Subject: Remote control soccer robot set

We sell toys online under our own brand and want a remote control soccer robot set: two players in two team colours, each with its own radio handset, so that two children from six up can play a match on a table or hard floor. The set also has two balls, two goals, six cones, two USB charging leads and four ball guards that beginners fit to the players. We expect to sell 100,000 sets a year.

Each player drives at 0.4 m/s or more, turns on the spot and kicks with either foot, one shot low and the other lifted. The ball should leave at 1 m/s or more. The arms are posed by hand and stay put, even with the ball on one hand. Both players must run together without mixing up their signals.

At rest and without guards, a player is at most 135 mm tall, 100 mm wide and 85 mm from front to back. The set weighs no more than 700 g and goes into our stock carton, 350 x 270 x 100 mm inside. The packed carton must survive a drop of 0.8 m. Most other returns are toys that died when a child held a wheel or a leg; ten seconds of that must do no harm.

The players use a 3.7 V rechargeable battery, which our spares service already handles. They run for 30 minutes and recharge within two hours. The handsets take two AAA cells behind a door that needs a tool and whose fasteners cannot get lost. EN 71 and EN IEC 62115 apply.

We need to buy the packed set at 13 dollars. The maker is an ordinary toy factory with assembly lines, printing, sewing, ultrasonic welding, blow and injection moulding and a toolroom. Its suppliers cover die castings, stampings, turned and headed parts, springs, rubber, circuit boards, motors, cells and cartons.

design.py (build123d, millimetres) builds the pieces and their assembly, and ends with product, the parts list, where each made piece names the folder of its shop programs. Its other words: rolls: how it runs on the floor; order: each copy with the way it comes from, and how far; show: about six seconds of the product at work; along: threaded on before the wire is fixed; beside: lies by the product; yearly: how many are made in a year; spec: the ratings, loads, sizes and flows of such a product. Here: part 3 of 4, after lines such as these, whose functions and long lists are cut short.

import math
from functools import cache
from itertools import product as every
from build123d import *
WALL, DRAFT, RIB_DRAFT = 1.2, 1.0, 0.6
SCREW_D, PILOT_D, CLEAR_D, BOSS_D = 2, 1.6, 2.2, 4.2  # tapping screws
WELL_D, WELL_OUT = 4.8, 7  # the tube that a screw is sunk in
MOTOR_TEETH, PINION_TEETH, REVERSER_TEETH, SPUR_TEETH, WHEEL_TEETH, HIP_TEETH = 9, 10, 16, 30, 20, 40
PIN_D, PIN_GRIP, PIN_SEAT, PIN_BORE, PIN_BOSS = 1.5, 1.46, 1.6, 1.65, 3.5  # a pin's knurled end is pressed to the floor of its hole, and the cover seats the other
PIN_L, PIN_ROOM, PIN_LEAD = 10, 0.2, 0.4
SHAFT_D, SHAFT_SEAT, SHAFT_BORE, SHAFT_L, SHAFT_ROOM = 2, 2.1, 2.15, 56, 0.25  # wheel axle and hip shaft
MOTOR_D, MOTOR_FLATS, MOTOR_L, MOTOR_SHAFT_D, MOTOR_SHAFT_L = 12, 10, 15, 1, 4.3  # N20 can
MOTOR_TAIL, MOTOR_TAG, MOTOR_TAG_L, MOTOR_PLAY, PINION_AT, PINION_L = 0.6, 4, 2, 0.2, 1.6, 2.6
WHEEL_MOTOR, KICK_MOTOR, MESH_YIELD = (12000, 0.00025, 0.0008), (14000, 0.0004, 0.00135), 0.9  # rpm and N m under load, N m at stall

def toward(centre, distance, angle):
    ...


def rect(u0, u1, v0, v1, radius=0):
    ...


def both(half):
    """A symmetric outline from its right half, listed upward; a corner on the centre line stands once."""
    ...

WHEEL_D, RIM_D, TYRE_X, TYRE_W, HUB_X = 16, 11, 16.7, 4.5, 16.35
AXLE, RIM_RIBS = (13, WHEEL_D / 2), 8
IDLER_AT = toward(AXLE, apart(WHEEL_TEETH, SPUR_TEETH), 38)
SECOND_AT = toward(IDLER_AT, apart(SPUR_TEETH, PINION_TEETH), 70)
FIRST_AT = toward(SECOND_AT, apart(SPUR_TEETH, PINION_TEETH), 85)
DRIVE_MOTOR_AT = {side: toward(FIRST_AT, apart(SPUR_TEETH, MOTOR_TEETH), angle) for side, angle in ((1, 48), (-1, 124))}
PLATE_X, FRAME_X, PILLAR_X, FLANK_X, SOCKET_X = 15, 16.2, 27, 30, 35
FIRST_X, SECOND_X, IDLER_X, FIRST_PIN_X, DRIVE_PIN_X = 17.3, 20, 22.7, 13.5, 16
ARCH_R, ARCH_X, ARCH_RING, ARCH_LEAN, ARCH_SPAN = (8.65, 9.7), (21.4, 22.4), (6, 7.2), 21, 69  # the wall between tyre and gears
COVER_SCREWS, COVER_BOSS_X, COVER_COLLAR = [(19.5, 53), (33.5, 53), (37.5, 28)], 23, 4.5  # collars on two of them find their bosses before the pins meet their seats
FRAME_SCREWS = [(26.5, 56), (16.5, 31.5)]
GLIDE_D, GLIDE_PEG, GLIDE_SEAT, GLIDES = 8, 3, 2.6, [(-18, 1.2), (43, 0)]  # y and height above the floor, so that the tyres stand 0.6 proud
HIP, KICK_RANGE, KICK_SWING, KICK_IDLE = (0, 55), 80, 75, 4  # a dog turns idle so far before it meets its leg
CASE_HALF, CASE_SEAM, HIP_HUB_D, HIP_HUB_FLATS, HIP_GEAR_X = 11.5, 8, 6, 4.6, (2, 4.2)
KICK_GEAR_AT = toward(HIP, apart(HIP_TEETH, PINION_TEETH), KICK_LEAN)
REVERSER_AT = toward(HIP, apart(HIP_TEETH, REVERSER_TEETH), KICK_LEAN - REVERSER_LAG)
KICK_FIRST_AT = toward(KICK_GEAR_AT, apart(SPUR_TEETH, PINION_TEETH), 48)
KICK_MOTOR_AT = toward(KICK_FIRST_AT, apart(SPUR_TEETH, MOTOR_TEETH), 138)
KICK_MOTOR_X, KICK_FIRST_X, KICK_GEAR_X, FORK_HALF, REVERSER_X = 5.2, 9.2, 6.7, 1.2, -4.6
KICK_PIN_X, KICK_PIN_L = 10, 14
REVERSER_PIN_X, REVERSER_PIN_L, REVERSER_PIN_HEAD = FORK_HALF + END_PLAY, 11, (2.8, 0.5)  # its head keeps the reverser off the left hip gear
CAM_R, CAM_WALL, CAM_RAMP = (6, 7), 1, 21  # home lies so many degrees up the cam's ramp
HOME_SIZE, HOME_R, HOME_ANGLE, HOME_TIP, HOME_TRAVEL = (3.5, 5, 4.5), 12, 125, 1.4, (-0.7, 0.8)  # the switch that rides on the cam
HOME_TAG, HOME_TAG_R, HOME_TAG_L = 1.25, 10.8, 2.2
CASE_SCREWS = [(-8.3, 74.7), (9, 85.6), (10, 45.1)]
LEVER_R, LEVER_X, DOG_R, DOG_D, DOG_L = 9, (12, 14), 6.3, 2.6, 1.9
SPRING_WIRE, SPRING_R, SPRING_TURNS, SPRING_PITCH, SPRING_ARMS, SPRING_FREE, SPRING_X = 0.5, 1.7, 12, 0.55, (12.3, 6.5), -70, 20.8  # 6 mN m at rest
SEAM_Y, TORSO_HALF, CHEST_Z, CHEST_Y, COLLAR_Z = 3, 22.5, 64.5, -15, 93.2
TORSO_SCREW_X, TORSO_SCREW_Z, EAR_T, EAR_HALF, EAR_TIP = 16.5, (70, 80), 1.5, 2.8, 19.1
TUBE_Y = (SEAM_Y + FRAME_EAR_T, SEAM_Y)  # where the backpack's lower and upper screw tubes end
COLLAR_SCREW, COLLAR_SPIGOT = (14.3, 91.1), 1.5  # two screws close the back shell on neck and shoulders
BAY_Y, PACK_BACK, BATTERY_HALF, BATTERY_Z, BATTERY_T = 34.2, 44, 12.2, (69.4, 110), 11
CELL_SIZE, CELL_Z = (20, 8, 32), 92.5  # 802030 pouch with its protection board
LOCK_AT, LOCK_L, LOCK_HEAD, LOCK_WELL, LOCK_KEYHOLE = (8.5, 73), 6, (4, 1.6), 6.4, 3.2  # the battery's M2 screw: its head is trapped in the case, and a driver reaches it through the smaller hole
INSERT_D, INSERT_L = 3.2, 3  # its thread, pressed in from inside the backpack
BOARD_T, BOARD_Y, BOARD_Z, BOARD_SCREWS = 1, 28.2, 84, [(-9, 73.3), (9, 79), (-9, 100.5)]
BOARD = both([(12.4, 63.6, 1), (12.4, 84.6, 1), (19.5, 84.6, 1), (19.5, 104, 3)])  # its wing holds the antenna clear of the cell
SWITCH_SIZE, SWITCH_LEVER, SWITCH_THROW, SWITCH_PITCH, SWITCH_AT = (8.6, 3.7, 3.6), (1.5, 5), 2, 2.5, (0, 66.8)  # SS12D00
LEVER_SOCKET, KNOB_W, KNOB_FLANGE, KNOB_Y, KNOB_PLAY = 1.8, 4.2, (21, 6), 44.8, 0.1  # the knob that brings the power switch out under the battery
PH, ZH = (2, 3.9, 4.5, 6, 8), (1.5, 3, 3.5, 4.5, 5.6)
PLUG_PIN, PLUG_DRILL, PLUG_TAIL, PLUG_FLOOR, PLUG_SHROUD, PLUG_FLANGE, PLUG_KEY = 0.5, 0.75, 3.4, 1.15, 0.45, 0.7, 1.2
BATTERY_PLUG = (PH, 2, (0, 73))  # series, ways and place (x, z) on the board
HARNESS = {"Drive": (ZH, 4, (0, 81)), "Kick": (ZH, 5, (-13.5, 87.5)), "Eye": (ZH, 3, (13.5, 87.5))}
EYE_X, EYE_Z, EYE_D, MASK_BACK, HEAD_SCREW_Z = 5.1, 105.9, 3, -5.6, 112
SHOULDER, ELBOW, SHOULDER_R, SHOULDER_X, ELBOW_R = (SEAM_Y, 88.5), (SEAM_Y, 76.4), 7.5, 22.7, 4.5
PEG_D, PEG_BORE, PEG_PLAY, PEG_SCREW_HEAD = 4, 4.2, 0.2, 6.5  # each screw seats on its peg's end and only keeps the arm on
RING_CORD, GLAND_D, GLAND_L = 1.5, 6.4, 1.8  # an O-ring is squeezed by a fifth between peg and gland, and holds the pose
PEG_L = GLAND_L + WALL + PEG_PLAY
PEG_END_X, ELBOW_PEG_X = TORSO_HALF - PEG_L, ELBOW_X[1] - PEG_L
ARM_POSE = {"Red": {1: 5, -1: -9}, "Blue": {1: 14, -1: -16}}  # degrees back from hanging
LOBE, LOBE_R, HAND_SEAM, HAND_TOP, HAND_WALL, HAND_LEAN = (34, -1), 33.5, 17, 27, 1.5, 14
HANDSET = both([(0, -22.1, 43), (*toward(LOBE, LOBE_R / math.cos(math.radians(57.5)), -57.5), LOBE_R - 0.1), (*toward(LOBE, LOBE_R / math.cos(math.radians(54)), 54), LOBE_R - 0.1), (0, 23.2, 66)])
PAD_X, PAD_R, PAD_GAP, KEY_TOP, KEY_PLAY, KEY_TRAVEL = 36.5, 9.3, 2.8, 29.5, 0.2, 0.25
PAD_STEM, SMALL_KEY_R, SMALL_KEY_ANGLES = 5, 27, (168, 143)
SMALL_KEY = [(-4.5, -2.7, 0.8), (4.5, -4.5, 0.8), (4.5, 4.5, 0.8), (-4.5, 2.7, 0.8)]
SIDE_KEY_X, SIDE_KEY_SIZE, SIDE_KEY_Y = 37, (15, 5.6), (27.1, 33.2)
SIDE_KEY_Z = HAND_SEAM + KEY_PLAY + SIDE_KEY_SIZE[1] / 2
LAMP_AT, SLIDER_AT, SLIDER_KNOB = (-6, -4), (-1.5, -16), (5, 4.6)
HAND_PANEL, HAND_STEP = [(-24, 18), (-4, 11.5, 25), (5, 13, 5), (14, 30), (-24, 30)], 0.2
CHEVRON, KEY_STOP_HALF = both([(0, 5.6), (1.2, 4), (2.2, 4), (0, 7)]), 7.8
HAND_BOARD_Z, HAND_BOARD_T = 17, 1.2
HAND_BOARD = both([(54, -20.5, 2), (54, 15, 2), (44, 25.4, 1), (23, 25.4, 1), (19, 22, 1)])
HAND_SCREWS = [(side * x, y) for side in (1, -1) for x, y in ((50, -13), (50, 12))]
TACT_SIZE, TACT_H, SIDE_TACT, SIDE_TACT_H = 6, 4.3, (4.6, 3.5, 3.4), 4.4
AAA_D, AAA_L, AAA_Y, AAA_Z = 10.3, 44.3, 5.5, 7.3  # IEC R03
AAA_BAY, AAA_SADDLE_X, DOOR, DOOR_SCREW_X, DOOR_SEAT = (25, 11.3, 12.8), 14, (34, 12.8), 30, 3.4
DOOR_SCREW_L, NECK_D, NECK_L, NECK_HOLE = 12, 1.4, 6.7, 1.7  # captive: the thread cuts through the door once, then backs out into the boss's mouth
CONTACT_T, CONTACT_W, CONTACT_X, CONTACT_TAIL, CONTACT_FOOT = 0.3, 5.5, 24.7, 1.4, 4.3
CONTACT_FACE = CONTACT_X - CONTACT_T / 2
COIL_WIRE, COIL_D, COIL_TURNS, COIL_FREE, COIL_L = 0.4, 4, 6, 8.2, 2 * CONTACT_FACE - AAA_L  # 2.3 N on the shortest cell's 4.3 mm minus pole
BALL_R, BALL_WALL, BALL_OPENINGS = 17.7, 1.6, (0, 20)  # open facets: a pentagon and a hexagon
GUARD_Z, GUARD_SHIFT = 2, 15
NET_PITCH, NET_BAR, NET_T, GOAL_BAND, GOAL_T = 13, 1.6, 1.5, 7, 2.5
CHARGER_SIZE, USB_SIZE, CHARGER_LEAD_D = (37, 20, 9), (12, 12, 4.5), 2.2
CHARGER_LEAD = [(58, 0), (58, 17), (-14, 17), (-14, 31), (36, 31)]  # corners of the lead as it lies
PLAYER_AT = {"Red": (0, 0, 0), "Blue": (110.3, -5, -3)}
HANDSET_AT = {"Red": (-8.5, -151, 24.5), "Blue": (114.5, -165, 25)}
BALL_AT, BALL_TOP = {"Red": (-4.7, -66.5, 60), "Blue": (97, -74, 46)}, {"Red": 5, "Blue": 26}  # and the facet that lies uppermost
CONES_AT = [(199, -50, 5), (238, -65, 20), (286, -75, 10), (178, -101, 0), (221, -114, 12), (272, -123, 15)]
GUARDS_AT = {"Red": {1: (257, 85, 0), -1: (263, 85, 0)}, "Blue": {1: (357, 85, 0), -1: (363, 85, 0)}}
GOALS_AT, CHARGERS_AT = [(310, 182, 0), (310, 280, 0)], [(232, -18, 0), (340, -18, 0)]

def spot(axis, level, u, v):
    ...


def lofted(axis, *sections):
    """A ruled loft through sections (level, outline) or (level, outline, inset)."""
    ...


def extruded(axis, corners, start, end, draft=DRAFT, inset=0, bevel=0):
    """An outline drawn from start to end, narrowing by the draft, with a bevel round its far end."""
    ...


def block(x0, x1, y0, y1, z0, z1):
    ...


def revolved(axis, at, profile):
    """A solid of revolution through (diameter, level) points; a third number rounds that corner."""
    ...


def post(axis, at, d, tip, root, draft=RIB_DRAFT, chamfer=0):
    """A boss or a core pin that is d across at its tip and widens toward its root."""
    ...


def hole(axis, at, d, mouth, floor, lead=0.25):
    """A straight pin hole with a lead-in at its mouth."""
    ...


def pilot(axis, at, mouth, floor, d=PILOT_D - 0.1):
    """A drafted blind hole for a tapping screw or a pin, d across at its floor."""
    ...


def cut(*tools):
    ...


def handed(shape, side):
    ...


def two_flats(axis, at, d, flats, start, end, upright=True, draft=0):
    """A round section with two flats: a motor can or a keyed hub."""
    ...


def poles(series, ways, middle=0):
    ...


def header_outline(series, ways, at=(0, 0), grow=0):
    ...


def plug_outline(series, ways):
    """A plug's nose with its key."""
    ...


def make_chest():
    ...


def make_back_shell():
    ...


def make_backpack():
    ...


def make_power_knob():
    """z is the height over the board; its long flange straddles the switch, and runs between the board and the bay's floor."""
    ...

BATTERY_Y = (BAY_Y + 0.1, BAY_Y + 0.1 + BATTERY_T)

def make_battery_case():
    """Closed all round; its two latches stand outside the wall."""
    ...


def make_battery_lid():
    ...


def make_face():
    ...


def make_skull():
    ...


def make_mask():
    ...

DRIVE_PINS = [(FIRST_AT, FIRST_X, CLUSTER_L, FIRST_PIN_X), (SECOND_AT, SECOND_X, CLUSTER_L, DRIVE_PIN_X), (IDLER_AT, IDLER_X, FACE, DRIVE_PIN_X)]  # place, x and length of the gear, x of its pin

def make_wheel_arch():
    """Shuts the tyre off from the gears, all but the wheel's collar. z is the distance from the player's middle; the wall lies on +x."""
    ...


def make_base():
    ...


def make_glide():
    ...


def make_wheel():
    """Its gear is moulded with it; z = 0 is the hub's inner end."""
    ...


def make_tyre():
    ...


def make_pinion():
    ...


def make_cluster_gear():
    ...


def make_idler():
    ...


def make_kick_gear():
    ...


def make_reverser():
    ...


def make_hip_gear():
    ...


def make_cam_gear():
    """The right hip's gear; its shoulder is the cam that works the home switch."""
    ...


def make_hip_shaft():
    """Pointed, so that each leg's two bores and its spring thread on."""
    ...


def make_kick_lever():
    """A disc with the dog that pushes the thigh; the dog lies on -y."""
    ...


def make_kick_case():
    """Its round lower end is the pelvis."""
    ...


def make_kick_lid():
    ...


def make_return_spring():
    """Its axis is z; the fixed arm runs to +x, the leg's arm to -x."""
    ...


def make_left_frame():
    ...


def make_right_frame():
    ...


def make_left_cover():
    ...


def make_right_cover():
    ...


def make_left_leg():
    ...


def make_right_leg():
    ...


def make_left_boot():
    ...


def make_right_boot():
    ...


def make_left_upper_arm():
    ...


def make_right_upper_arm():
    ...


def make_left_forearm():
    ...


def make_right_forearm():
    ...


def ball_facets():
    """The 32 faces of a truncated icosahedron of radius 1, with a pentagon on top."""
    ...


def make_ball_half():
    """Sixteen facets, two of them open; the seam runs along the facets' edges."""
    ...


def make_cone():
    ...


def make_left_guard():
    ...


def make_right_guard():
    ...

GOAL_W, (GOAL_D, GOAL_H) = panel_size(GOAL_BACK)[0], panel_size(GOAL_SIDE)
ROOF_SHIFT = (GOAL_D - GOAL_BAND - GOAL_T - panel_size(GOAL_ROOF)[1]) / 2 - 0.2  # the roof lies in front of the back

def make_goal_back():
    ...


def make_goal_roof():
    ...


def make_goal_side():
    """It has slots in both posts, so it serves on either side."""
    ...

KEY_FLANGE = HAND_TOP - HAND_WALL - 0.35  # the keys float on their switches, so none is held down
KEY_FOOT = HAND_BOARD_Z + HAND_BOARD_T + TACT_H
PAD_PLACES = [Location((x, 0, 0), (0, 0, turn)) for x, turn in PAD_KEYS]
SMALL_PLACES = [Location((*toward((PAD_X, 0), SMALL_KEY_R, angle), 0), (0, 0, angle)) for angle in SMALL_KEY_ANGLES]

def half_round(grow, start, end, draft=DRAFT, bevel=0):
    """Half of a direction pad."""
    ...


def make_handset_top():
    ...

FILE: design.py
def make_handset_bottom():
    (long, wide, high), flank = AAA_BAY, 6
    with BuildPart() as bottom:
        add(extruded("z", HANDSET, HAND_SEAM, 0, flank))
        fillet(bottom.edges().group_by(Axis.Z)[0], 10)
        room = extruded("z", HANDSET, HAND_SEAM, HAND_WALL, flank, HAND_WALL)
        cut(room.fillet(10 - HAND_WALL, room.edges().group_by(Axis.Z)[0]))
        add([extruded("z", rect(-long, long, -wide, wide, 1), HAND_WALL, high + WALL, inset=-WALL - 0.2), extruded("z", rect(-DOOR[0], DOOR[0], -DOOR[1], DOOR[1], 3), HAND_WALL, HAND_WALL + WALL, inset=-WALL)])
        for side in (1, -1):
            at = (side * DOOR_SCREW_X, 0)
            thread, tip = DOOR_SEAT - WALL + NECK_L, DOOR_SEAT - WALL + DOOR_SCREW_L
            add([post("z", at, WELL_OUT + 3, DOOR_SEAT + WALL, HAND_WALL), post("z", at, BOSS_D + 0.3, tip + 0.7 + WALL, HAND_WALL)])
            cut(post("z", at, WELL_OUT + 0.3, DOOR_SEAT, 0, 3), post("z", at, CLEAR_D + 0.2, thread, DOOR_SEAT), pilot("z", at, thread, tip + 0.7))
            add([post("z", (side * (long - 13), y), 2.4, HAND_BOARD_Z, high + WALL) for y in (-wide + 2, wide - 2)])  # props under the board
        cut(extruded("z", rect(-long, long, -wide, wide, 1), 0, high, inset=-0.2), extruded("z", rect(-DOOR[0], DOOR[0], -DOOR[1], DOOR[1], 3), 0, HAND_WALL, inset=-0.15))
        for side in (1, -1):  # saddles for the cells
            saddle = extruded("z", rect(side * AAA_SADDLE_X - 0.6, side * AAA_SADDLE_X + 0.6, -wide - 0.6, wide + 0.6), high + 0.5, AAA_Z + 0.4, RIB_DRAFT)
            add(saddle.cut(*(post("x", (y, AAA_Z), AAA_D + 0.4, -long, long, 0) for y in (AAA_Y, -AAA_Y)), block(-long, long, -1, 1, AAA_Z, AAA_Z + 2.2)).solids())
        for side, y in every((1, -1), (AAA_Y, -AAA_Y)):
            plus = side * y > 0
            cut(handed(extruded("z", rect(CONTACT_FACE - 0.6 - (0 if plus else COIL_FREE), long + 0.1, y - CONTACT_W / 2 - 0.3, y + CONTACT_W / 2 + 0.3), high, high + WALL, 0), side))
            if plus:  # ribs that keep a cell off the plate if it is put in the wrong way round
                add([handed(extruded("z", rect(CONTACT_FACE - 0.55, long + 0.7, y + u - 0.55, y + u + 0.55), high + 0.5, CONTACT_FOOT, RIB_DRAFT), side) for u in (-3.8, 3.8)])
        for at in HAND_SCREWS:
            add(post("z", at, WELL_OUT, HAND_BOARD_Z, 1) & extruded("z", HANDSET, HAND_SEAM, 1, 0, 2))
            cut(post("z", at, WELL_D, HAND_BOARD_Z - WALL, -1), hole("z", at, CLEAR_D, HAND_BOARD_Z - WALL, HAND_BOARD_Z))
        for side, y in every((1, -1), (-12, 10)):  # tongues that locate the top shell
            x = LOBE[0] + math.sqrt((LOBE_R - HAND_WALL - 0.35) ** 2 - (abs(y - LOBE[1]) + 0.6) ** 2)
            add(handed(extruded("z", rect(x - 1.6, x, y - 0.6, y + 0.6), HAND_SEAM, HAND_SEAM + 1.5, 3), side))
            add(handed(extruded("z", rect(x - 1.6, x + 3, y - 0.6, y + 0.6), 1, HAND_SEAM, RIB_DRAFT, -0.17) & room.fillet(10 - HAND_WALL, room.edges().group_by(Axis.Z)[0]).moved(Pos(0.6, 0, 0)), side))
    return bottom.part


def make_handset_door():
    with BuildPart() as door:
        add(extruded("z", rect(-DOOR[0], DOOR[0], -DOOR[1], DOOR[1], 3), HAND_WALL, 0))
        for side in (1, -1):
            at = (side * DOOR_SCREW_X, 0)
            add(post("z", at, WELL_OUT, DOOR_SEAT, HAND_WALL, 3))
            cut(post("z", at, WELL_D - 0.3, DOOR_SEAT - WALL, 0, 3), hole("z", at, NECK_HOLE, DOOR_SEAT - WALL, DOOR_SEAT))
        add([extruded("z", rect(-15, 15, y - 0.6, y + 0.6), HAND_WALL, AAA_Z - AAA_D / 2 - 0.2) for y in (AAA_Y, -AAA_Y)])  # ribs under the cells
    return door.part


def make_pad_key():
    with BuildPart() as key:
        add([half_round(0, KEY_FLANGE, KEY_TOP, bevel=0.6), half_round(1, KEY_FLANGE - 1, KEY_FLANGE)])
        cut(half_round(-WALL, KEY_FLANGE - 1, KEY_TOP - WALL), extruded("z", CHEVRON, KEY_TOP, KEY_TOP - HAND_STEP, 15))
        add(post("z", (0, PAD_STEM + 0.2), 2.6, KEY_FOOT, KEY_TOP - WALL))
    return key.part


def make_small_key():
    with BuildPart() as key:
        add([extruded("z", SMALL_KEY, KEY_FLANGE, KEY_TOP - 0.5, bevel=0.4), extruded("z", SMALL_KEY, KEY_FLANGE - 1, KEY_FLANGE, inset=-0.9)])
        cut(extruded("z", SMALL_KEY, KEY_FLANGE - 1, KEY_TOP - 0.5 - WALL, inset=WALL))
        add(post("z", (0, 0), 2.4, KEY_FOOT, KEY_TOP - 0.5 - WALL))
    return key.part


def make_shoulder_key():
    face = rect(-SIDE_KEY_SIZE[0] / 2, SIDE_KEY_SIZE[0] / 2, -SIDE_KEY_SIZE[1] / 2, SIDE_KEY_SIZE[1] / 2, 0.8)
    root, tip = SIDE_KEY_Y
    with BuildPart() as key:
        add([extruded("y", face, root, tip, RIB_DRAFT, bevel=0.6), extruded("y", rect(face[0][0] - 1.3, face[1][0] + 1.3, face[0][1], face[2][1], 0.8), root, root - 1)])
        cut(*(extruded("y", rect(side * 0.8, side * (face[1][0] - WALL), face[0][1] + WALL, face[2][1] - WALL), root - 1, tip - WALL) for side in (1, -1)))
    return key.part


def make_slider():
    x, y, lever = SLIDER_KNOB[0] / 2, SLIDER_KNOB[1] / 2, LEVER_SOCKET / 2 - 0.05
    with BuildPart() as slider:
        add([extruded("z", rect(-x, x, -y, y, 0.4), KEY_FLANGE, KEY_TOP - 0.5), extruded("z", rect(-x - 3, x + 3, -y - 0.8, y + 0.8, 0.5), KEY_FLANGE - 1, KEY_FLANGE)])
        cut(extruded("z", rect(-lever, lever, -lever, lever), KEY_FLANGE - 1, HAND_BOARD_Z + HAND_BOARD_T + SWITCH_SIZE[2] + SWITCH_LEVER[1], 0))
        cut(*(extruded("z", rect(u - 0.4, u + 0.4, -3, 3), KEY_TOP, KEY_TOP - 0.9, 15) for u in (-0.9, 0.9)))  # grip
    return slider.part


CONTACT_TOP = HAND_BOARD_Z + HAND_BOARD_T + 1


def make_cell_contact():
    """A plate soldered into the board and backed by the bay's end wall; it lies on x = 0."""
    outline = both([(CONTACT_W / 2, CONTACT_FOOT), (CONTACT_W / 2, HAND_BOARD_Z), (CONTACT_TAIL / 2, HAND_BOARD_Z), (CONTACT_TAIL / 2, CONTACT_TOP)])
    with BuildPart() as contact:
        add(extruded("x", outline, -CONTACT_T / 2, CONTACT_T / 2, 0))
    return contact.part


def make_cell_spring():
    with BuildPart() as spring:
        with BuildSketch():
            Circle(COIL_D / 2)
            Circle(COIL_D / 2 - COIL_WIRE, mode=Mode.SUBTRACT)
        extrude(amount=COIL_L)
    return spring.part


# ---- Boards, bare

def on_board(places):
    return [(x, z - BOARD_Z, *rest) for x, z, *rest in places]


def make_receiver_board():
    """x is the player's, y its height over the board's middle; the parts face the chest."""
    with BuildPart() as board:
        add(extruded("z", on_board(BOARD), 0, BOARD_T, 0))
        with Locations(*((*at, BOARD_T) for at in on_board(BOARD_SCREWS))):
            Hole(CLEAR_D / 2)
        with Locations(*((x, at[1] - BOARD_Z, BOARD_T) for series, ways, at in (BATTERY_PLUG, *HARNESS.values()) for x in poles(series, ways, at[0]))):
            Hole(PLUG_DRILL / 2)
    return board.part


CONTACTS_AT = [(side * CONTACT_X, y) for side in (1, -1) for y in (AAA_Y, -AAA_Y)]


def make_handset_board():
    with BuildPart() as board:
        add(extruded("z", HAND_BOARD, 0, HAND_BOARD_T, 0))
        with Locations(*((*at, HAND_BOARD_T) for at in HAND_SCREWS)):
            Hole(CLEAR_D / 2)
        with Locations(*((*at, HAND_BOARD_T) for at in CONTACTS_AT)):
            Hole(CONTACT_TAIL / 2 + 0.1)
    return board.part


# ---- Bought parts

def bought(*solids):
    with BuildPart() as part:
        add(list(solids))
    return part.part


def tapping_screw(length, washer=0, neck=0):
    head = [(washer, 0), (washer, 0.5), (3.8, 0.5), (3.8, 1.2), (2.6, 1.9)] if washer else [(3.8, 0), (3.8, 0.96), (2.6, 1.66)]
    top = head[-1][1]
    recess = [extruded("z", rect(-x, x, -y, y), top, top - 0.8, 10) for x, y in ((1, 0.3), (0.3, 1))]
    shank = [(SCREW_D, -neck), (NECK_D, -neck), (NECK_D, 0)] if neck else [(SCREW_D, 0)]
    return bought(revolved("z", (0, 0), [(0.4, -length), (SCREW_D, 1.6 - length), *shank, *head]).cut(*recess))


def dowel(d, length):
    return bought(revolved("z", (0, 0), [(0.8 * d, 0), (d, 0.1 * d), (d, length - 0.1 * d), (0.8 * d, length)]))


def reverser_pin():
    wide, high = REVERSER_PIN_HEAD
    return bought(revolved("z", (0, 0), [(0.8 * PIN_D, -REVERSER_PIN_L), (PIN_D, 0.1 * PIN_D - REVERSER_PIN_L), (PIN_D, 0), (wide, 0), (wide, high, 0.3)]))


def battery_screw():
    wide, high = LOCK_HEAD
    recess = [extruded("z", rect(-x, x, -y, y), high, high - 0.8, 10) for x, y in ((1, 0.3), (0.3, 1))]
    return bought(revolved("z", (0, 0), [(SCREW_D - 0.4, -LOCK_L), (SCREW_D, 0.2 - LOCK_L), (SCREW_D, 0), (wide, 0), (wide, 0.9), (2.8, high)]).cut(*recess))


def thread_insert():
    """The screw enters at z = 0."""
    return bought(post("z", (0, 0), INSERT_D, 0, INSERT_L, 0, 0.2).cut(hole("z", (0, 0), SCREW_D, 0, INSERT_L)))


def friction_ring():
    return bought(Solid.make_torus((PEG_D + RING_CORD) / 2, RING_CORD / 2))


def motor_can():
    """Its face lies on z = 0, its flats across x and its two tags on y."""
    can = two_flats("z", (0, 0), MOTOR_D, MOTOR_FLATS, -MOTOR_L, 0).fuse(post("z", (0, 0), 3.8, -MOTOR_L - MOTOR_TAIL, 0.7, 0))
    tags = [block(-0.7, 0.7, way * MOTOR_TAG - 0.15, way * MOTOR_TAG + 0.15, -MOTOR_L - MOTOR_TAG_L, -MOTOR_L) for way in (1, -1)]
    return bought(can - post("z", (0, 0), MOTOR_SHAFT_D + 0.06, 1 - MOTOR_L, 1, 0), *tags)


def motor_shaft():
    return bought(post("z", (0, 0), MOTOR_SHAFT_D, MOTOR_SHAFT_L, 1.05 - MOTOR_L, 0))  # its end is knurled to 1.06


def eye_lamp():
    return bought(revolved("z", (0, 0), [(3.8, 0), (3.8, 1), (EYE_D, 1), (EYE_D, 5.16, 1.45)]), block(-1.5, 1.5, -0.25, 0.25, -4, 0))


def switch_body():
    x, y, high = SWITCH_SIZE[0] / 2, SWITCH_SIZE[1] / 2, SWITCH_SIZE[2]
    lever = SWITCH_LEVER[0] / 2 + 0.05
    return bought(block(-x, x, -y, y, 0, high).cut(block(-1.5 - SWITCH_THROW / 2, 1.5 + SWITCH_THROW / 2, -1.25, 1.25, 1, 3.05), block(-lever - SWITCH_THROW / 2, lever + SWITCH_THROW / 2, -lever, lever, 3, high)))


def switch_lever():
    half = SWITCH_LEVER[0] / 2
    return bought(block(-1.5, 1.5, -1.2, 1.2, 1, 3), block(-half, half, -half, half, 3, SWITCH_SIZE[2] + SWITCH_LEVER[1]))


def tact_body(x, y, high, cap):
    """A tact switch with its plunger's room; the plunger is pushed toward -z."""
    return bought(block(-x / 2, x / 2, -y / 2, y / 2, 0, high).cut(post("z", (0, 0), cap + 0.1, 1.5, high, 0), post("z", (0, 0), cap + 0.7, 1.2 - KEY_TRAVEL, 2, 0)))


def tact_plunger(high, cap):
    return bought(revolved("z", (0, 0), [(cap + 0.6, 1.2), (cap + 0.6, 2), (cap, 2), (cap, high)]))


HOME_REACH = HOME_R - (CAM_R[0] + HOME_TIP / 2) / math.cos(math.radians(CAM_RAMP)) + HOME_TIP / 2  # from the switch's back to its tip


def home_body():
    """Its plunger points to +z, its two tags to -x."""
    (x, y, _), high, (out, press) = (size / 2 for size in HOME_SIZE), HOME_SIZE[2], HOME_TRAVEL
    level = HOME_R - HOME_TAG_R
    tags = [block(-x - HOME_TAG_L, -x, way * HOME_TAG - 0.35, way * HOME_TAG + 0.35, level - 0.15, level + 0.15) for way in (1, -1)]
    return bought(block(-x, x, -y, y, 0, high).cut(post("z", (0, 0), HOME_TIP + 0.1, 2, high, 0), post("z", (0, 0), HOME_TIP + 0.7, 1.5 - press, 2.3 - out, 0)), *tags)


def home_plunger():
    return bought(revolved("z", (0, 0), [(HOME_TIP + 0.6, 1.5), (HOME_TIP + 0.6, 2.3), (HOME_TIP, 2.3), (HOME_TIP, HOME_REACH, HOME_TIP / 2 - 0.01)]))


def shroud(series, ways, grow=0):
    """A header's body and pins; the slot in its wall takes the plug's key."""
    nose, high = plug_outline(series, ways), series[3]
    body = extruded("z", header_outline(series, ways, grow=grow), 0, high, 0) - lofted("z", (PLUG_FLOOR, nose, -0.05), (high - 0.25, nose, -0.05), (high, nose, -0.3))
    return [body, *(post("z", (x, 0), PLUG_PIN, high - 0.8, -PLUG_TAIL, 0, 0.15) for x in poles(series, ways))]


def header(series, ways):
    return bought(*shroud(series, ways))


def plug(series, ways):
    """Drawn as it sits in its header; its contacts lie sunk in the nose."""
    high, mated = series[3:]
    body = extruded("z", plug_outline(series, ways), mated - PLUG_FLANGE, PLUG_FLOOR, 0, bevel=0.25).fuse(extruded("z", header_outline(series, ways), mated - PLUG_FLANGE, mated, 0))
    return bought(body.cut(*(hole("z", (x, 0), PLUG_PIN - 0.02, PLUG_FLOOR, high - 0.5, 0.2) for x in poles(series, ways))))


def charger():
    """Its housing lies on z = 0 along x, with the lead at its +x end."""
    (long, wide, high), floor = CHARGER_SIZE, CHARGER_LEAD_D / 2
    neck, end = (0, high / 2), CHARGER_LEAD[-1]
    level, rise = PH[2] / 2 + 1, 14
    with BuildPart() as lead:
        with BuildLine():
            FilletPolyline((long / 2, *neck), (long / 2 + 10, *neck), (long / 2 + 10 + rise, 0, floor), *((*at, floor) for at in CHARGER_LEAD[:-1]),
                           (end[0] - 2 * rise, end[1], floor), (end[0] - rise, end[1], level), (*end, level), radius=6.7)
        with BuildSketch(Plane((long / 2, *neck), z_dir=(1, 0, 0))):
            Circle(floor)
        sweep()
    housing = extruded("x", rect(-wide / 2, wide / 2, 0, high, 1.5), -long / 2, long / 2, 0, bevel=0.8)
    grip = extruded("z", header_outline(PH, 2, grow=1), -8, 0, 0)
    head = [part.moved(facing("x", end[0] + 7, (end[1], level))) for part in (grip, *shroud(PH, 2))]
    return bought(housing, post("x", neck, 3.6, long / 2 + 6, long / 2, 6), lead.part, *head)


def usb_plug():
    (long, wide, high), start = USB_SIZE, -CHARGER_SIZE[0] / 2
    shell = rect(-wide / 2, wide / 2, (CHARGER_SIZE[2] - high) / 2, (CHARGER_SIZE[2] + high) / 2, 0.5)
    mouth = block(start - long, start - 3, 0.3 - wide / 2, wide / 2 - 0.3, CHARGER_SIZE[2] / 2, shell[2][1] - 0.3)
    return bought(extruded("x", shell, start, start - long, 0) - mouth)


def lithium_cell():
    wide, thick, long = (size / 2 for size in CELL_SIZE)
    return bought(extruded("z", rect(-wide, wide, -thick, thick, 1.5), -long, long, 0))


def aaa_cell():
    return bought(revolved("z", (0, 0), [(9.5, 0), (AAA_D, 0.5), (AAA_D, 42.6), (9.5, 43.1), (3.7, 43.1), (3.7, AAA_L)]))


# ---- Places within a player

SIDES, TEAMS = (1, -1), ("Red", "Blue")
SIDE_NAME = {1: "left", -1: "right"}


def facing(axis, level, at, way=1, turn=0):
    """A piece's z along +axis or -axis at that level, its x turned from the first of the other two axes."""
    return Location(Plane(spot(axis, level, *at), x_dir=spot(axis, 0, *toward((0, 0), 1, turn)), z_dir=spot(axis, way, 0, 0)))


def meshing(turn, at, count, mate_at, mate_count):
    """The turn at which a mate's teeth lie in this gear's gaps."""
    line = math.degrees(math.atan2(mate_at[1] - at[1], mate_at[0] - at[0]))
    return line + 180 - (0.5 - (line - turn) * count / 360) * 360 / mate_count


IDLER_TURN = meshing(0, AXLE, WHEEL_TEETH, IDLER_AT, SPUR_TEETH)
SECOND_TURN = meshing(IDLER_TURN, IDLER_AT, SPUR_TEETH, SECOND_AT, PINION_TEETH)
FIRST_TURN = meshing(SECOND_TURN, SECOND_AT, SPUR_TEETH, FIRST_AT, PINION_TEETH)
KICK_GEAR_TURN = meshing(0, HIP, HIP_TEETH, KICK_GEAR_AT, PINION_TEETH)
REVERSER_TURN = meshing(0, HIP, HIP_TEETH, REVERSER_AT, REVERSER_TEETH)
KICK_FIRST_TURN = meshing(KICK_GEAR_TURN, KICK_GEAR_AT, SPUR_TEETH, KICK_FIRST_AT, PINION_TEETH)

MOTORS = [*(facing("x", s * PLATE_X, DRIVE_MOTOR_AT[s], s) for s in SIDES), facing("x", KICK_MOTOR_X, KICK_MOTOR_AT, 1, 90)]
PINIONS = [*(facing("x", s * (PLATE_X + PINION_AT), DRIVE_MOTOR_AT[s], s, meshing(FIRST_TURN, FIRST_AT, SPUR_TEETH, DRIVE_MOTOR_AT[s], MOTOR_TEETH)) for s in SIDES),
           facing("x", KICK_MOTOR_X + PINION_AT, KICK_MOTOR_AT, 1, meshing(KICK_FIRST_TURN, KICK_FIRST_AT, SPUR_TEETH, KICK_MOTOR_AT, MOTOR_TEETH))]
CLUSTERS = [*(facing("x", s * FIRST_X, FIRST_AT, s, FIRST_TURN) for s in SIDES), *(facing("x", s * SECOND_X, SECOND_AT, s, SECOND_TURN) for s in SIDES), facing("x", KICK_FIRST_X, KICK_FIRST_AT, -1, KICK_FIRST_TURN)]
SHORT_PINS = [*(facing("x", s * x, at, s) for s in SIDES for at, _, _, x in DRIVE_PINS), facing("x", KICK_PIN_X, KICK_FIRST_AT, -1)]
SHORT_SCREWS = [*(facing("x", s * (COVER_BOSS_X + WALL), at, s) for s in SIDES for at in COVER_SCREWS), *(facing("x", WALL, at) for at in FRAME_SCREWS)]
LONG_SCREWS = [*(facing("x", CASE_HALF, at) for at in CASE_SCREWS), *(facing("y", y + WALL, (s * TORSO_SCREW_X, z)) for s in SIDES for z, y in zip(TORSO_SCREW_Z, TUBE_Y))]
COLLAR_SCREWS = [facing("y", SEAM_Y + COLLAR_SPIGOT + WALL, (s * COLLAR_SCREW[0], COLLAR_SCREW[1])) for s in SIDES]
HOME_PLACE = Location(Plane((WALL - CASE_HALF + HOME_SIZE[0] / 2, *toward(HIP, HOME_R, HOME_ANGLE)), x_dir=(1, 0, 0), z_dir=(0, *toward((0, 0), -1, HOME_ANGLE))))
BATTERY_PLACE = facing("y", BOARD_Y, BATTERY_PLUG[2])
PLUG_PLACES = {name: facing("y", BOARD_Y - BOARD_T, at, -1) for name, (_, _, at) in HARNESS.items()}
GOAL_SIDES = [facing("x", s * GOAL_W / 2, (0, GOAL_H / 2), s, 90 - 90 * s) for s in SIDES]
GOAL_BACK_PLACE = facing("y", (GOAL_D - GOAL_BAND - GOAL_T) / 2, (0, GOAL_H / 2))
GOAL_ROOF_PLACE = Pos(0, ROOF_SHIFT, GOAL_H - (GOAL_BAND + GOAL_T) / 2)
SWITCH_PLACE = facing("y", BOARD_Y, SWITCH_AT)
HAND_SWITCH = Pos(*SLIDER_AT, HAND_BOARD_Z + HAND_BOARD_T)
TACTS = [place * Pos(0, y, HAND_BOARD_Z + HAND_BOARD_T) for places, y in ((PAD_PLACES, PAD_STEM), (SMALL_PLACES, 0)) for place in places]
SIDE_TACTS = [facing("y", SIDE_KEY_Y[0] - 1 - SIDE_TACT_H, (s * SIDE_KEY_X, HAND_BOARD_Z + HAND_BOARD_T + SIDE_TACT[1] / 2)) for s in SIDES]


def standing(x, y, heading):
    return Location((x, y, 0), (0, 0, heading))


PLAYER = {team: standing(*PLAYER_AT[team]) for team in TEAMS}
HAND = {team: standing(*HANDSET_AT[team]) for team in TEAMS}

def arm_place(team, side):
    return Pos(0, *SHOULDER) * Rot(ARM_POSE[team][side], 0, 0) * Pos(0, -SHOULDER[0], -SHOULDER[1])


PEGS = [PLAYER[team] * arm_place(team, s) * facing("x", s * x, at, -s) for team in TEAMS for x, at in ((PEG_END_X, SHOULDER), (ELBOW_PEG_X, ELBOW)) for s in SIDES]


def ball_places(team):
    """The two halves of a ball that lies on one of its facets."""
    top, corners = ball_facets()[BALL_TOP[team]]
    upright = Location(Plane((0, 0, 0), x_dir=top.cross(Vector(0, 0, 1)), z_dir=top)).inverse()
    return [standing(*BALL_AT[team]) * Pos(0, 0, BALL_R * corners[0].dot(top)) * upright * Rot(0, turn, 0) for turn in (0, 180)]


def on(frames, piece, places=(Location(),), teams=TEAMS):
    """Copies of a piece at these places in each team's player or handset."""
    return [frames[team] * place * piece for team in teams for place in places]


if __name__ == "__main__":
    RED, BLUE = TEAMS[:1], TEAMS[1:]
    chest, back_shell, backpack, base, mask = make_chest(), make_back_shell(), make_backpack(), make_base(), make_mask()
    left_frame, right_frame, left_cover, right_cover = make_left_frame(), make_right_frame(), make_left_cover(), make_right_cover()
    left_boot, right_boot, left_guard, right_guard, ball_half, cone = make_left_boot(), make_right_boot(), make_left_guard(), make_right_guard(), make_ball_half(), make_cone()
    top, bottom, door = make_handset_top(), make_handset_bottom(), make_handset_door()
    pad_key, small_key, shoulder_key, slider = make_pad_key(), make_small_key(), make_shoulder_key(), make_slider()
    upper_arms, forearms = {1: make_left_upper_arm(), -1: make_right_upper_arm()}, {1: make_left_forearm(), -1: make_right_forearm()}
    peg_screw, short_screw, long_screw, body, lever = tapping_screw(5, PEG_SCREW_HEAD), tapping_screw(6), tapping_screw(8), switch_body(), switch_lever()
    ring, can, rotor, arch = friction_ring(), motor_can(), motor_shaft(), make_wheel_arch()
    arches = [facing("x", 0, AXLE, s, ARCH_LEAN) for s in SIDES]
    goal_back, goal_roof, goal_side, lead, usb = make_goal_back(), make_goal_roof(), make_goal_side(), charger(), usb_plug()
    shoulder_keys = [Pos(s * SIDE_KEY_X, 0, SIDE_KEY_Z) for s in SIDES]
    slider_place = HAND_SWITCH * Pos(SWITCH_THROW / 2, 0, -HAND_BOARD_Z - HAND_BOARD_T)
    assembly = Compound(children=[
        *on(PLAYER, chest, teams=RED),  # Red chest
        *on(PLAYER, chest, teams=BLUE),  # Blue chest
        *on(PLAYER, back_shell, teams=RED),  # Red back shell
        *on(PLAYER, back_shell, teams=BLUE),  # Blue back shell
        *on(PLAYER, backpack, teams=RED),  # Red backpack
        *on(PLAYER, backpack, teams=BLUE),  # Blue backpack
        *on(PLAYER, left_frame, teams=RED),  # Red left frame
        *on(PLAYER, left_frame, teams=BLUE),  # Blue left frame
        *on(PLAYER, right_frame, teams=RED),  # Red right frame
        *on(PLAYER, right_frame, teams=BLUE),  # Blue right frame
        *on(PLAYER, left_cover, teams=RED),  # Red left cover
        *on(PLAYER, left_cover, teams=BLUE),  # Blue left cover
        *on(PLAYER, right_cover, teams=RED),  # Red right cover
        *on(PLAYER, right_cover, teams=BLUE),  # Blue right cover
        *on(PLAYER, arch, arches, RED),  # Red wheel arch
        *on(PLAYER, arch, arches, BLUE),  # Blue wheel arch
        *on(PLAYER, base, teams=RED),  # Red base
        *on(PLAYER, base, teams=BLUE),  # Blue base
        *on(PLAYER, mask, teams=RED),  # Red mask
        *on(PLAYER, mask, teams=BLUE),  # Blue mask
        *on(PLAYER, left_boot, teams=RED),  # Blue left boot
        *on(PLAYER, left_boot, teams=BLUE),  # Red left boot
        *on(PLAYER, right_boot, teams=RED),  # Blue right boot
        *on(PLAYER, right_boot, teams=BLUE),  # Red right boot
        *on(PLAYER, make_face()),  # Face
        *on(PLAYER, make_skull()),  # Skull
        *on(PLAYER, short_screw, [facing("y", SEAM_Y + WALL, (0, HEAD_SCREW_Z))]),  # Head screw
        *on(PLAYER, eye_lamp(), [facing("y", MASK_BACK + 1, (s * EYE_X, EYE_Z), -1) for s in SIDES]),  # Eye lamp
        *[PLAYER[team] * arm_place(team, 1) * upper_arms[1] for team in TEAMS],  # Left upper arm
        *[PLAYER[team] * arm_place(team, -1) * upper_arms[-1] for team in TEAMS],  # Right upper arm
        *[PLAYER[team] * arm_place(team, 1) * forearms[1] for team in TEAMS],  # Left forearm
        *[PLAYER[team] * arm_place(team, -1) * forearms[-1] for team in TEAMS],  # Right forearm
        *[peg * peg_screw for peg in PEGS],  # Peg screw
        *[peg * Pos(0, 0, GLAND_L / 2 - PEG_L) * ring for peg in PEGS],  # Friction ring
        *on(PLAYER, make_left_leg()),  # Left leg
        *on(PLAYER, make_right_leg()),  # Right leg
        *on(PLAYER, make_return_spring(), [facing("x", s * SPRING_X, HIP) for s in SIDES]),  # Return spring
        *on(PLAYER, make_kick_case()),  # Kick case
        *on(PLAYER, make_kick_lid()),  # Kick lid
        *on(PLAYER, make_hip_gear(), [facing("x", 0, HIP)]),  # Hip gear
        *on(PLAYER, make_cam_gear(), [facing("x", 0, HIP, -1, 180)]),  # Cam gear
        *on(PLAYER, make_kick_lever(), [facing("x", s * LEVER_X[0], HIP, s, 90 - 90 * s) for s in SIDES]),  # Kick lever
        *on(PLAYER, make_kick_gear(), [facing("x", KICK_GEAR_X, KICK_GEAR_AT, -1, KICK_GEAR_TURN)]),  # Kick gear
        *on(PLAYER, make_reverser(), [facing("x", REVERSER_X, REVERSER_AT, 1, REVERSER_TURN)]),  # Reverser
        *on(PLAYER, can, MOTORS[:2]),  # Motor
        *on(PLAYER, rotor, MOTORS[:2]),  # Motor shaft
        *on(PLAYER, can, MOTORS[2:]),  # Kick motor
        *on(PLAYER, rotor, MOTORS[2:]),  # Kick motor shaft
        *on(PLAYER, make_pinion(), PINIONS),  # Pinion
        *on(PLAYER, make_cluster_gear(), CLUSTERS),  # Cluster gear
        *on(PLAYER, make_idler(), [facing("x", s * IDLER_X, IDLER_AT, s, IDLER_TURN) for s in SIDES]),  # Idler
        *on(PLAYER, make_wheel(), [facing("x", s * HUB_X, AXLE, s) for s in SIDES]),  # Wheel
        *on(PLAYER, make_tyre(), [facing("x", s * TYRE_X, AXLE, s) for s in SIDES]),  # Tyre
        *on(PLAYER, make_glide(), [Pos(0, y, height) for y, height in GLIDES]),  # Glide
        *on(PLAYER, dowel(SHAFT_D, SHAFT_L), [facing("x", -SHAFT_L / 2, AXLE)]),  # Shaft
        *on(PLAYER, make_hip_shaft(), [facing("x", 0, HIP)]),  # Hip shaft
        *on(PLAYER, dowel(PIN_D, PIN_L), SHORT_PINS),  # Gear pin
        *on(PLAYER, dowel(PIN_D, KICK_PIN_L), [facing("x", KICK_PIN_X, KICK_GEAR_AT, -1)]),  # Kick pin
        *on(PLAYER, reverser_pin(), [facing("x", REVERSER_PIN_X, REVERSER_AT)]),  # Reverser pin
        *on(PLAYER, home_body(), [HOME_PLACE]),  # Home switch
        *on(PLAYER, home_plunger(), [HOME_PLACE]),  # Home plunger
        *on(PLAYER, short_screw, SHORT_SCREWS),  # Frame screw
        *on(PLAYER, long_screw, LONG_SCREWS),  # Shell screw
        *on(PLAYER, short_screw, COLLAR_SCREWS),  # Collar screw
        *on(PLAYER, tapping_screw(5), [facing("y", BOARD_Y - BOARD_T, at, -1) for at in BOARD_SCREWS]),  # Board screw
        *on(PLAYER, make_receiver_board(), [facing("y", BOARD_Y, (0, BOARD_Z), -1)]),  # Receiver board
        *on(PLAYER, header(*HARNESS["Drive"][:2]), [PLUG_PLACES["Drive"]]),  # Drive header
        *on(PLAYER, plug(*HARNESS["Drive"][:2]), [PLUG_PLACES["Drive"]]),  # Drive plug
        *on(PLAYER, header(*HARNESS["Kick"][:2]), [PLUG_PLACES["Kick"]]),  # Kick header
        *on(PLAYER, plug(*HARNESS["Kick"][:2]), [PLUG_PLACES["Kick"]]),  # Kick plug
        *on(PLAYER, header(*HARNESS["Eye"][:2]), [PLUG_PLACES["Eye"]]),  # Eye header
        *on(PLAYER, plug(*HARNESS["Eye"][:2]), [PLUG_PLACES["Eye"]]),  # Eye plug
        *on(PLAYER, body, [SWITCH_PLACE]),  # Power switch
        *on(PLAYER, lever, [SWITCH_PLACE * Pos(SWITCH_THROW / 2, 0, 0)]),  # Power switch lever
        *on(PLAYER, make_power_knob(), [SWITCH_PLACE * Pos(SWITCH_THROW / 2, 0, 0)]),  # Power knob
        *on(PLAYER, header(*BATTERY_PLUG[:2]), [BATTERY_PLACE]),  # Battery header
        *on(PLAYER, plug(*BATTERY_PLUG[:2]), [BATTERY_PLACE]),  # Battery socket
        *on(PLAYER, lithium_cell(), [Pos(0, BATTERY_Y[0] + WALL + CELL_SIZE[1] / 2, CELL_Z)]),  # Lithium cell
        *on(PLAYER, make_battery_case()),  # Battery case
        *on(PLAYER, make_battery_lid()),  # Battery lid
        *on(PLAYER, battery_screw(), [facing("y", BATTERY_Y[0] + WALL, LOCK_AT)]),  # Battery screw
        *on(PLAYER, thread_insert(), [facing("y", BAY_Y - WALL, LOCK_AT, -1)]),  # Thread insert
        *on(HAND, top, teams=RED),  # Red handset top
        *on(HAND, top, teams=BLUE),  # Blue handset top
        *on(HAND, bottom, teams=RED),  # Red handset bottom
        *on(HAND, bottom, teams=BLUE),  # Blue handset bottom
        *on(HAND, door, teams=RED),  # Red handset door
        *on(HAND, door, teams=BLUE),  # Blue handset door
        *on(HAND, pad_key, PAD_PLACES, RED),  # Blue pad key
        *on(HAND, pad_key, PAD_PLACES, BLUE),  # Red pad key
        *on(HAND, small_key, SMALL_PLACES, RED),  # Blue small key
        *on(HAND, small_key, SMALL_PLACES, BLUE),  # Red small key
        *on(HAND, shoulder_key, shoulder_keys, RED),  # Blue shoulder key
        *on(HAND, shoulder_key, shoulder_keys, BLUE),  # Red shoulder key
        *on(HAND, slider, [slider_place], RED),  # Blue slider
        *on(HAND, slider, [slider_place], BLUE),  # Red slider
        *on(HAND, make_handset_board(), [Pos(0, 0, HAND_BOARD_Z)]),  # Handset board
        *on(HAND, tact_body(TACT_SIZE, TACT_SIZE, TACT_H - 0.8, 3.4), TACTS),  # Tact switch
        *on(HAND, tact_plunger(TACT_H, 3.4), TACTS),  # Tact plunger
        *on(HAND, tact_body(*SIDE_TACT, 2), SIDE_TACTS),  # Side switch
        *on(HAND, tact_plunger(SIDE_TACT_H, 2), SIDE_TACTS),  # Side plunger
        *on(HAND, body, [HAND_SWITCH]),  # Handset switch
        *on(HAND, lever, [HAND_SWITCH * Pos(SWITCH_THROW / 2, 0, 0)]),  # Handset switch lever
        *on(HAND, make_cell_contact(), [Location((x, y, 0), (0, 0, 180 * (x < 0))) for x, y in CONTACTS_AT]),  # Cell contact
        *on(HAND, make_cell_spring(), [facing("x", -s * CONTACT_FACE, (s * AAA_Y, AAA_Z), s) for s in SIDES]),  # Cell spring
        *on(HAND, aaa_cell(), [facing("x", s * (CONTACT_FACE - AAA_L), (s * AAA_Y, AAA_Z), s) for s in SIDES]),  # AAA cell
        *on(HAND, long_screw, [facing("z", HAND_BOARD_Z - WALL, at, -1) for at in HAND_SCREWS]),  # Handset screw
        *on(HAND, tapping_screw(DOOR_SCREW_L, neck=NECK_L), [facing("z", DOOR_SEAT - WALL, (s * DOOR_SCREW_X, 0), -1) for s in SIDES]),  # Door screw
        *[place * ball_half for team in RED for place in ball_places(team)],  # Red ball half
        *[place * ball_half for team in BLUE for place in ball_places(team)],  # Blue ball half
        *[standing(*GUARDS_AT[team][1]) * Pos(0, 0, -GUARD_Z) * left_guard for team in RED],  # Red left guard
        *[standing(*GUARDS_AT[team][1]) * Pos(0, 0, -GUARD_Z) * left_guard for team in BLUE],  # Blue left guard
        *[standing(*GUARDS_AT[team][-1]) * Pos(0, 0, -GUARD_Z) * right_guard for team in RED],  # Red right guard
        *[standing(*GUARDS_AT[team][-1]) * Pos(0, 0, -GUARD_Z) * right_guard for team in BLUE],  # Blue right guard
        *[standing(*at) * cone for at in CONES_AT],  # Cone
        *[standing(*at) * GOAL_BACK_PLACE * goal_back for at in GOALS_AT],  # Goal back
        *[standing(*at) * GOAL_ROOF_PLACE * goal_roof for at in GOALS_AT],  # Goal roof
        *[standing(*at) * place * goal_side for at in GOALS_AT for place in GOAL_SIDES],  # Goal side
        *[standing(*at) * lead for at in CHARGERS_AT],  # Charger
        *[standing(*at) * usb for at in CHARGERS_AT],  # USB plug
    ])


# ---- Pieces

PAINT = {"Red": "#e01818 plastic", "Blue": "#1060d8 plastic"}
RIVAL = {"Red": "Blue", "Blue": "Red"}
GREY, WHITE, POM = "#b0b4ba plastic", "white plastic", "acetal (POM)"
TEAM_PIECES = ["chest", "back shell", "backpack", "left frame", "right frame", "left cover", "right cover", "wheel arch", "base", "mask", "left boot", "right boot", "handset top", "handset bottom",
               "handset door", "pad key", "small key", "shoulder key", "slider", "ball half", "left guard", "right guard"]
MOTOR = "DC motor N20, knurled shaft, 3.7 V 0.7 W, 12000 rpm loaded, 0.8 mN m and 0.5 A at stall"
STRONG_MOTOR = "DC motor N20 high power, knurled shaft, 3.7 V 1.3 W, 14000 rpm loaded, 1.35 mN m and 1 A at stall"
SLIDE_SWITCH, TACT, SIDE_SWITCH = "slide switch SS12D00, 2 mm throw, 50 V 0.5 A", "tact switch 6 x 6 x 4.3, 1.6 N, with return dome", "side tact switch 4.6 x 3.5, through-hole legs, 1.6 N, with return dome"
HOME_SWITCH = "plunger detector switch 5 x 3.5 x 4.5, 1.5 mm travel, 0.3 N, with return spring"
CHARGER = "USB charging lead for one lithium cell, 5 V in, 4.2 V 0.3 A out with end-of-charge cut-off, JST PH end"


def made(name, material, finish):
    return {"folder": name.lower().replace(" ", "_"), "material": material, "finish": finish}


def unit(name, material, finish, grams):
    return {"bought": name, "material": material, "finish": finish, "grams": grams}


PIECES = {
    **{f"{team} {name}": made(name, "ABS", PAINT[team]) for team in TEAMS for name in TEAM_PIECES},
    **{name: made(name, "ABS", GREY) for name in ("Face", "Skull", "Left upper arm", "Right upper arm", "Left forearm", "Right forearm", "Left leg", "Right leg", "Kick case", "Kick lid", "Battery case", "Battery lid", "Power knob")},
    **{name: made(name, POM, WHITE) for name in ("Pinion", "Cluster gear", "Idler", "Wheel", "Kick gear", "Reverser", "Hip gear", "Cam gear")},
    "Kick lever": made("Kick lever", POM, GREY), "Glide": made("Glide", "ABS", WHITE), "Tyre": made("Tyre", "TPE", "#c8c4c0 plastic"), "Hip shaft": made("Hip shaft", "cold-heading steel C10C", "nickel"),
    **{name: made(name, "PP", WHITE) for name in ("Cone", "Goal back", "Goal roof", "Goal side")},
    "Return spring": {**made("Return spring", "spring steel", "steel"), "flexible": True},
    "Cell contact": made("Cell contact", "brass C260", "nickel"), "Cell spring": made("Cell spring", "spring steel", "nickel"),
    "Receiver board": made("Receiver board", "FR4", "green"), "Handset board": made("Handset board", "FR4", "green"),
    "Motor": unit(MOTOR, "steel", "zinc steel", 4.9), "Motor shaft": unit(MOTOR, "steel", "steel", 0.1),
    "Kick motor": unit(STRONG_MOTOR, "steel", "zinc steel", 4.9), "Kick motor shaft": unit(STRONG_MOTOR, "steel", "steel", 0.1),
    "Power switch": unit(SLIDE_SWITCH, "steel", "steel", 0.3), "Power switch lever": unit(SLIDE_SWITCH, "PA6", "black plastic", 0.05),
    "Handset switch": unit(SLIDE_SWITCH, "steel", "steel", 0.3), "Handset switch lever": unit(SLIDE_SWITCH, "PA6", "black plastic", 0.05),
    "Tact switch": unit(TACT, "PA6", "black plastic", 0.2), "Tact plunger": unit(TACT, "PA6", "black plastic", 0.03),
    "Side switch": unit(SIDE_SWITCH, "PA6", "black plastic", 0.1), "Side plunger": unit(SIDE_SWITCH, "PA6", "black plastic", 0.02),
    "Home switch": unit(HOME_SWITCH, "PA6", "black plastic", 0.12), "Home plunger": unit(HOME_SWITCH, "PA6", WHITE, 0.01),
    "Battery header": unit("connector header JST B2B-PH-K, 2 A", "PA6", WHITE, 0.15), "Battery socket": unit("connector plug JST PHR-2 with socket contacts, 2 A", "PA6", WHITE, 0.15),
    **{f"{name} header": unit(f"connector header JST B{ways}B-ZR, 1 A", "PA6", WHITE, 0.1) for name, (_, ways, _) in HARNESS.items()},
    **{f"{name} plug": unit(f"connector plug JST ZHR-{ways} with socket contacts, 1 A", "PA6", WHITE, 0.1) for name, (_, ways, _) in HARNESS.items()},
    "Charger": unit(CHARGER, "ABS", "black plastic", 9), "USB plug": unit(CHARGER, "steel", "nickel", 1.5),
    "Lithium cell": unit("lithium polymer cell 802030, 3.7 V 400 mAh, with protection board and PTC thermistor", "aluminium", "aluminium", 10),
    "Peg screw": {**unit("washer-head tapping screw PWA 2x5, pre-coated with thread lock for plastics", "steel", "zinc steel", 0.3), "threads": [{"male": True, "d": SCREW_D, "pitch": -0.9, "from": [0, 0, 0], "to": [0, 0, -5]}]},
    "Battery screw": {**unit(f"pan-head machine screw M2x{LOCK_L}", "steel", "zinc steel", 0.27), "threads": [{"male": True, "d": SCREW_D, "pitch": 0.4, "from": [0, 0, 0], "to": [0, 0, -LOCK_L]}]},
    "Thread insert": {**unit(f"threaded steel insert M2 x {INSERT_L}, {INSERT_D} across, knurled to 3.3", "steel", "zinc steel", 0.14), "threads": [{"male": False, "d": SCREW_D, "pitch": 0.4, "from": [0, 0, 0], "to": [0, 0, INSERT_L]}]},
    "Door screw": {**unit(f"captive pan-head tapping screw 2x{DOOR_SCREW_L} with necked shank", "steel", "zinc steel", 0.3), "threads": [{"male": True, "d": SCREW_D, "pitch": -0.9, "from": [0, 0, -NECK_L], "to": [0, 0, -DOOR_SCREW_L]}]},
    "Eye lamp": {"bought": "LED 3", "finish": WHITE}, "AAA cell": {"bought": "CELL AAA", "grams": 11}, "Friction ring": {"bought": f"ORING {PEG_D}x{RING_CORD}"},
    "Frame screw": {"bought": "TAPPING 2x6"}, "Collar screw": {"bought": "TAPPING 2x6"}, "Shell screw": {"bought": "TAPPING 2x8"}, "Handset screw": {"bought": "TAPPING 2x8"}, "Board screw": {"bought": "TAPPING 2x5"}, "Head screw": {"bought": "TAPPING 2x6"},
    "Shaft": unit(f"ground steel axle {SHAFT_D} x {SHAFT_L}", "steel", "steel", 1.4), "Reverser pin": unit(f"headed steel gear pin {PIN_D} x {REVERSER_PIN_L}, end knurled to 1.6", "steel", "steel", 0.17),
    "Gear pin": unit(f"steel gear pin {PIN_D} x {PIN_L}, end knurled to 1.6", "steel", "steel", 0.14), "Kick pin": unit(f"steel gear pin {PIN_D} x {KICK_PIN_L}, end knurled to 1.6", "steel", "steel", 0.19),
}


# ---- Mechanism, wiring and order of assembly

def point(frame, *at):
    return [round(v, 3) for v in (frame * Pos(*at)).position]


def heading(frame, *way):
    return [round(v, 5) for v in (frame * Pos(*way)).position - frame.position]


def namer(team):
    """Names a team's copies: own(name, k, of) is the k-th of that many in one player or handset."""
    def own(name, k=0, of=1):
        if name in TEAM_PIECES:
            return f"{RIVAL[team] if name.endswith(('boot', 'key', 'slider')) else team} {name}-{k + 1}"
        return f"{name}-{TEAMS.index(team) * of + k + 1}"
    return own


def stepper(frame):
    def put(*copies, way=None, travel=30):
        return {"put": list(copies), **({"from": heading(frame, *way), "travel": travel} if way else {})}
    return put


LEFT, RIGHT, BEHIND, AHEAD, ABOVE, BELOW = (1, 0, 0), (-1, 0, 0), (0, 1, 0), (0, -1, 0), (0, 0, 1), (0, 0, -1)
DRIVE_RATIO = SPUR_TEETH / MOTOR_TEETH * SPUR_TEETH / PINION_TEETH * WHEEL_TEETH / PINION_TEETH  # 20: 600 rpm, 0.5 m/s
KICK_RATIO = SPUR_TEETH / MOTOR_TEETH * SPUR_TEETH / PINION_TEETH * HIP_TEETH / PINION_TEETH  # 40: a 45 ms pulse brings the toe to 1.5 m/s; the bridge then brakes the train, and the top stop catches the leg
WIRE_D, LAMP_WIRE_D, LEAD_Z = 0.8, 0.5, 85.3  # 28 and 32 AWG; the leads pass over the upper screw tubes
product = {key: [] for key in ("joins", "joints", "stops", "couples", "followers", "springs", "cables", "drives", "tools", "order")}
product["bodies"] = {"Red player": []}


def hinge(team, name, copies, at, parent="player", **more):
    frame = PLAYER[team] * more.pop("frame", Location())
    product["bodies"][f"{team} {name}"] = copies
    product["joints"].append({"name": f"{team} {name}", "type": "hinge", "on": f"{team} {parent}", "moves": f"{team} {name}", "at": point(frame, *at), "axis": heading(frame, *more.pop("axis", LEFT)), **more})


def slide(name, parent, copies, frame, axis, travel, start=0, **more):
    product["bodies"][name] = copies
    product["joints"].append({"name": name, "type": "slide", "on": parent, "moves": name, "at": point(frame), "axis": heading(frame, *axis), "range": [start, travel], **more})


def train(team, *gears):
    """Couples gears from the output back to the motor: (joint, copy, teeth toward the output, teeth toward the motor)."""
    for (drive, driver, _, big), (follows, follower, small, _) in zip(gears, gears[1:]):
        product["couples"].append({"follows": f"{team} {follows}", "drive": f"{team} {drive}", "ratio": -big / small, "between": [follower, driver]})


def motor(team, k):
    """Can and shaft of the left, the right or the kick motor."""
    own = namer(team)
    return [own("Motor", k, 2), own("Motor shaft", k, 2)] if k < 2 else [own("Kick motor"), own("Kick motor shaft")]


def drive(team, joint, k, ratio, rpm, running, stalled):
    gain = ratio * MESH_YIELD ** 4  # four meshes to each wheel and to the right leg
    product["drives"].append({"joint": f"{team} {joint}", "by": motor(team, k), "rated": round(running * gain, 4), "peak": round(stalled * gain, 4), "speed": round(rpm * 6 / ratio), "brake": False})
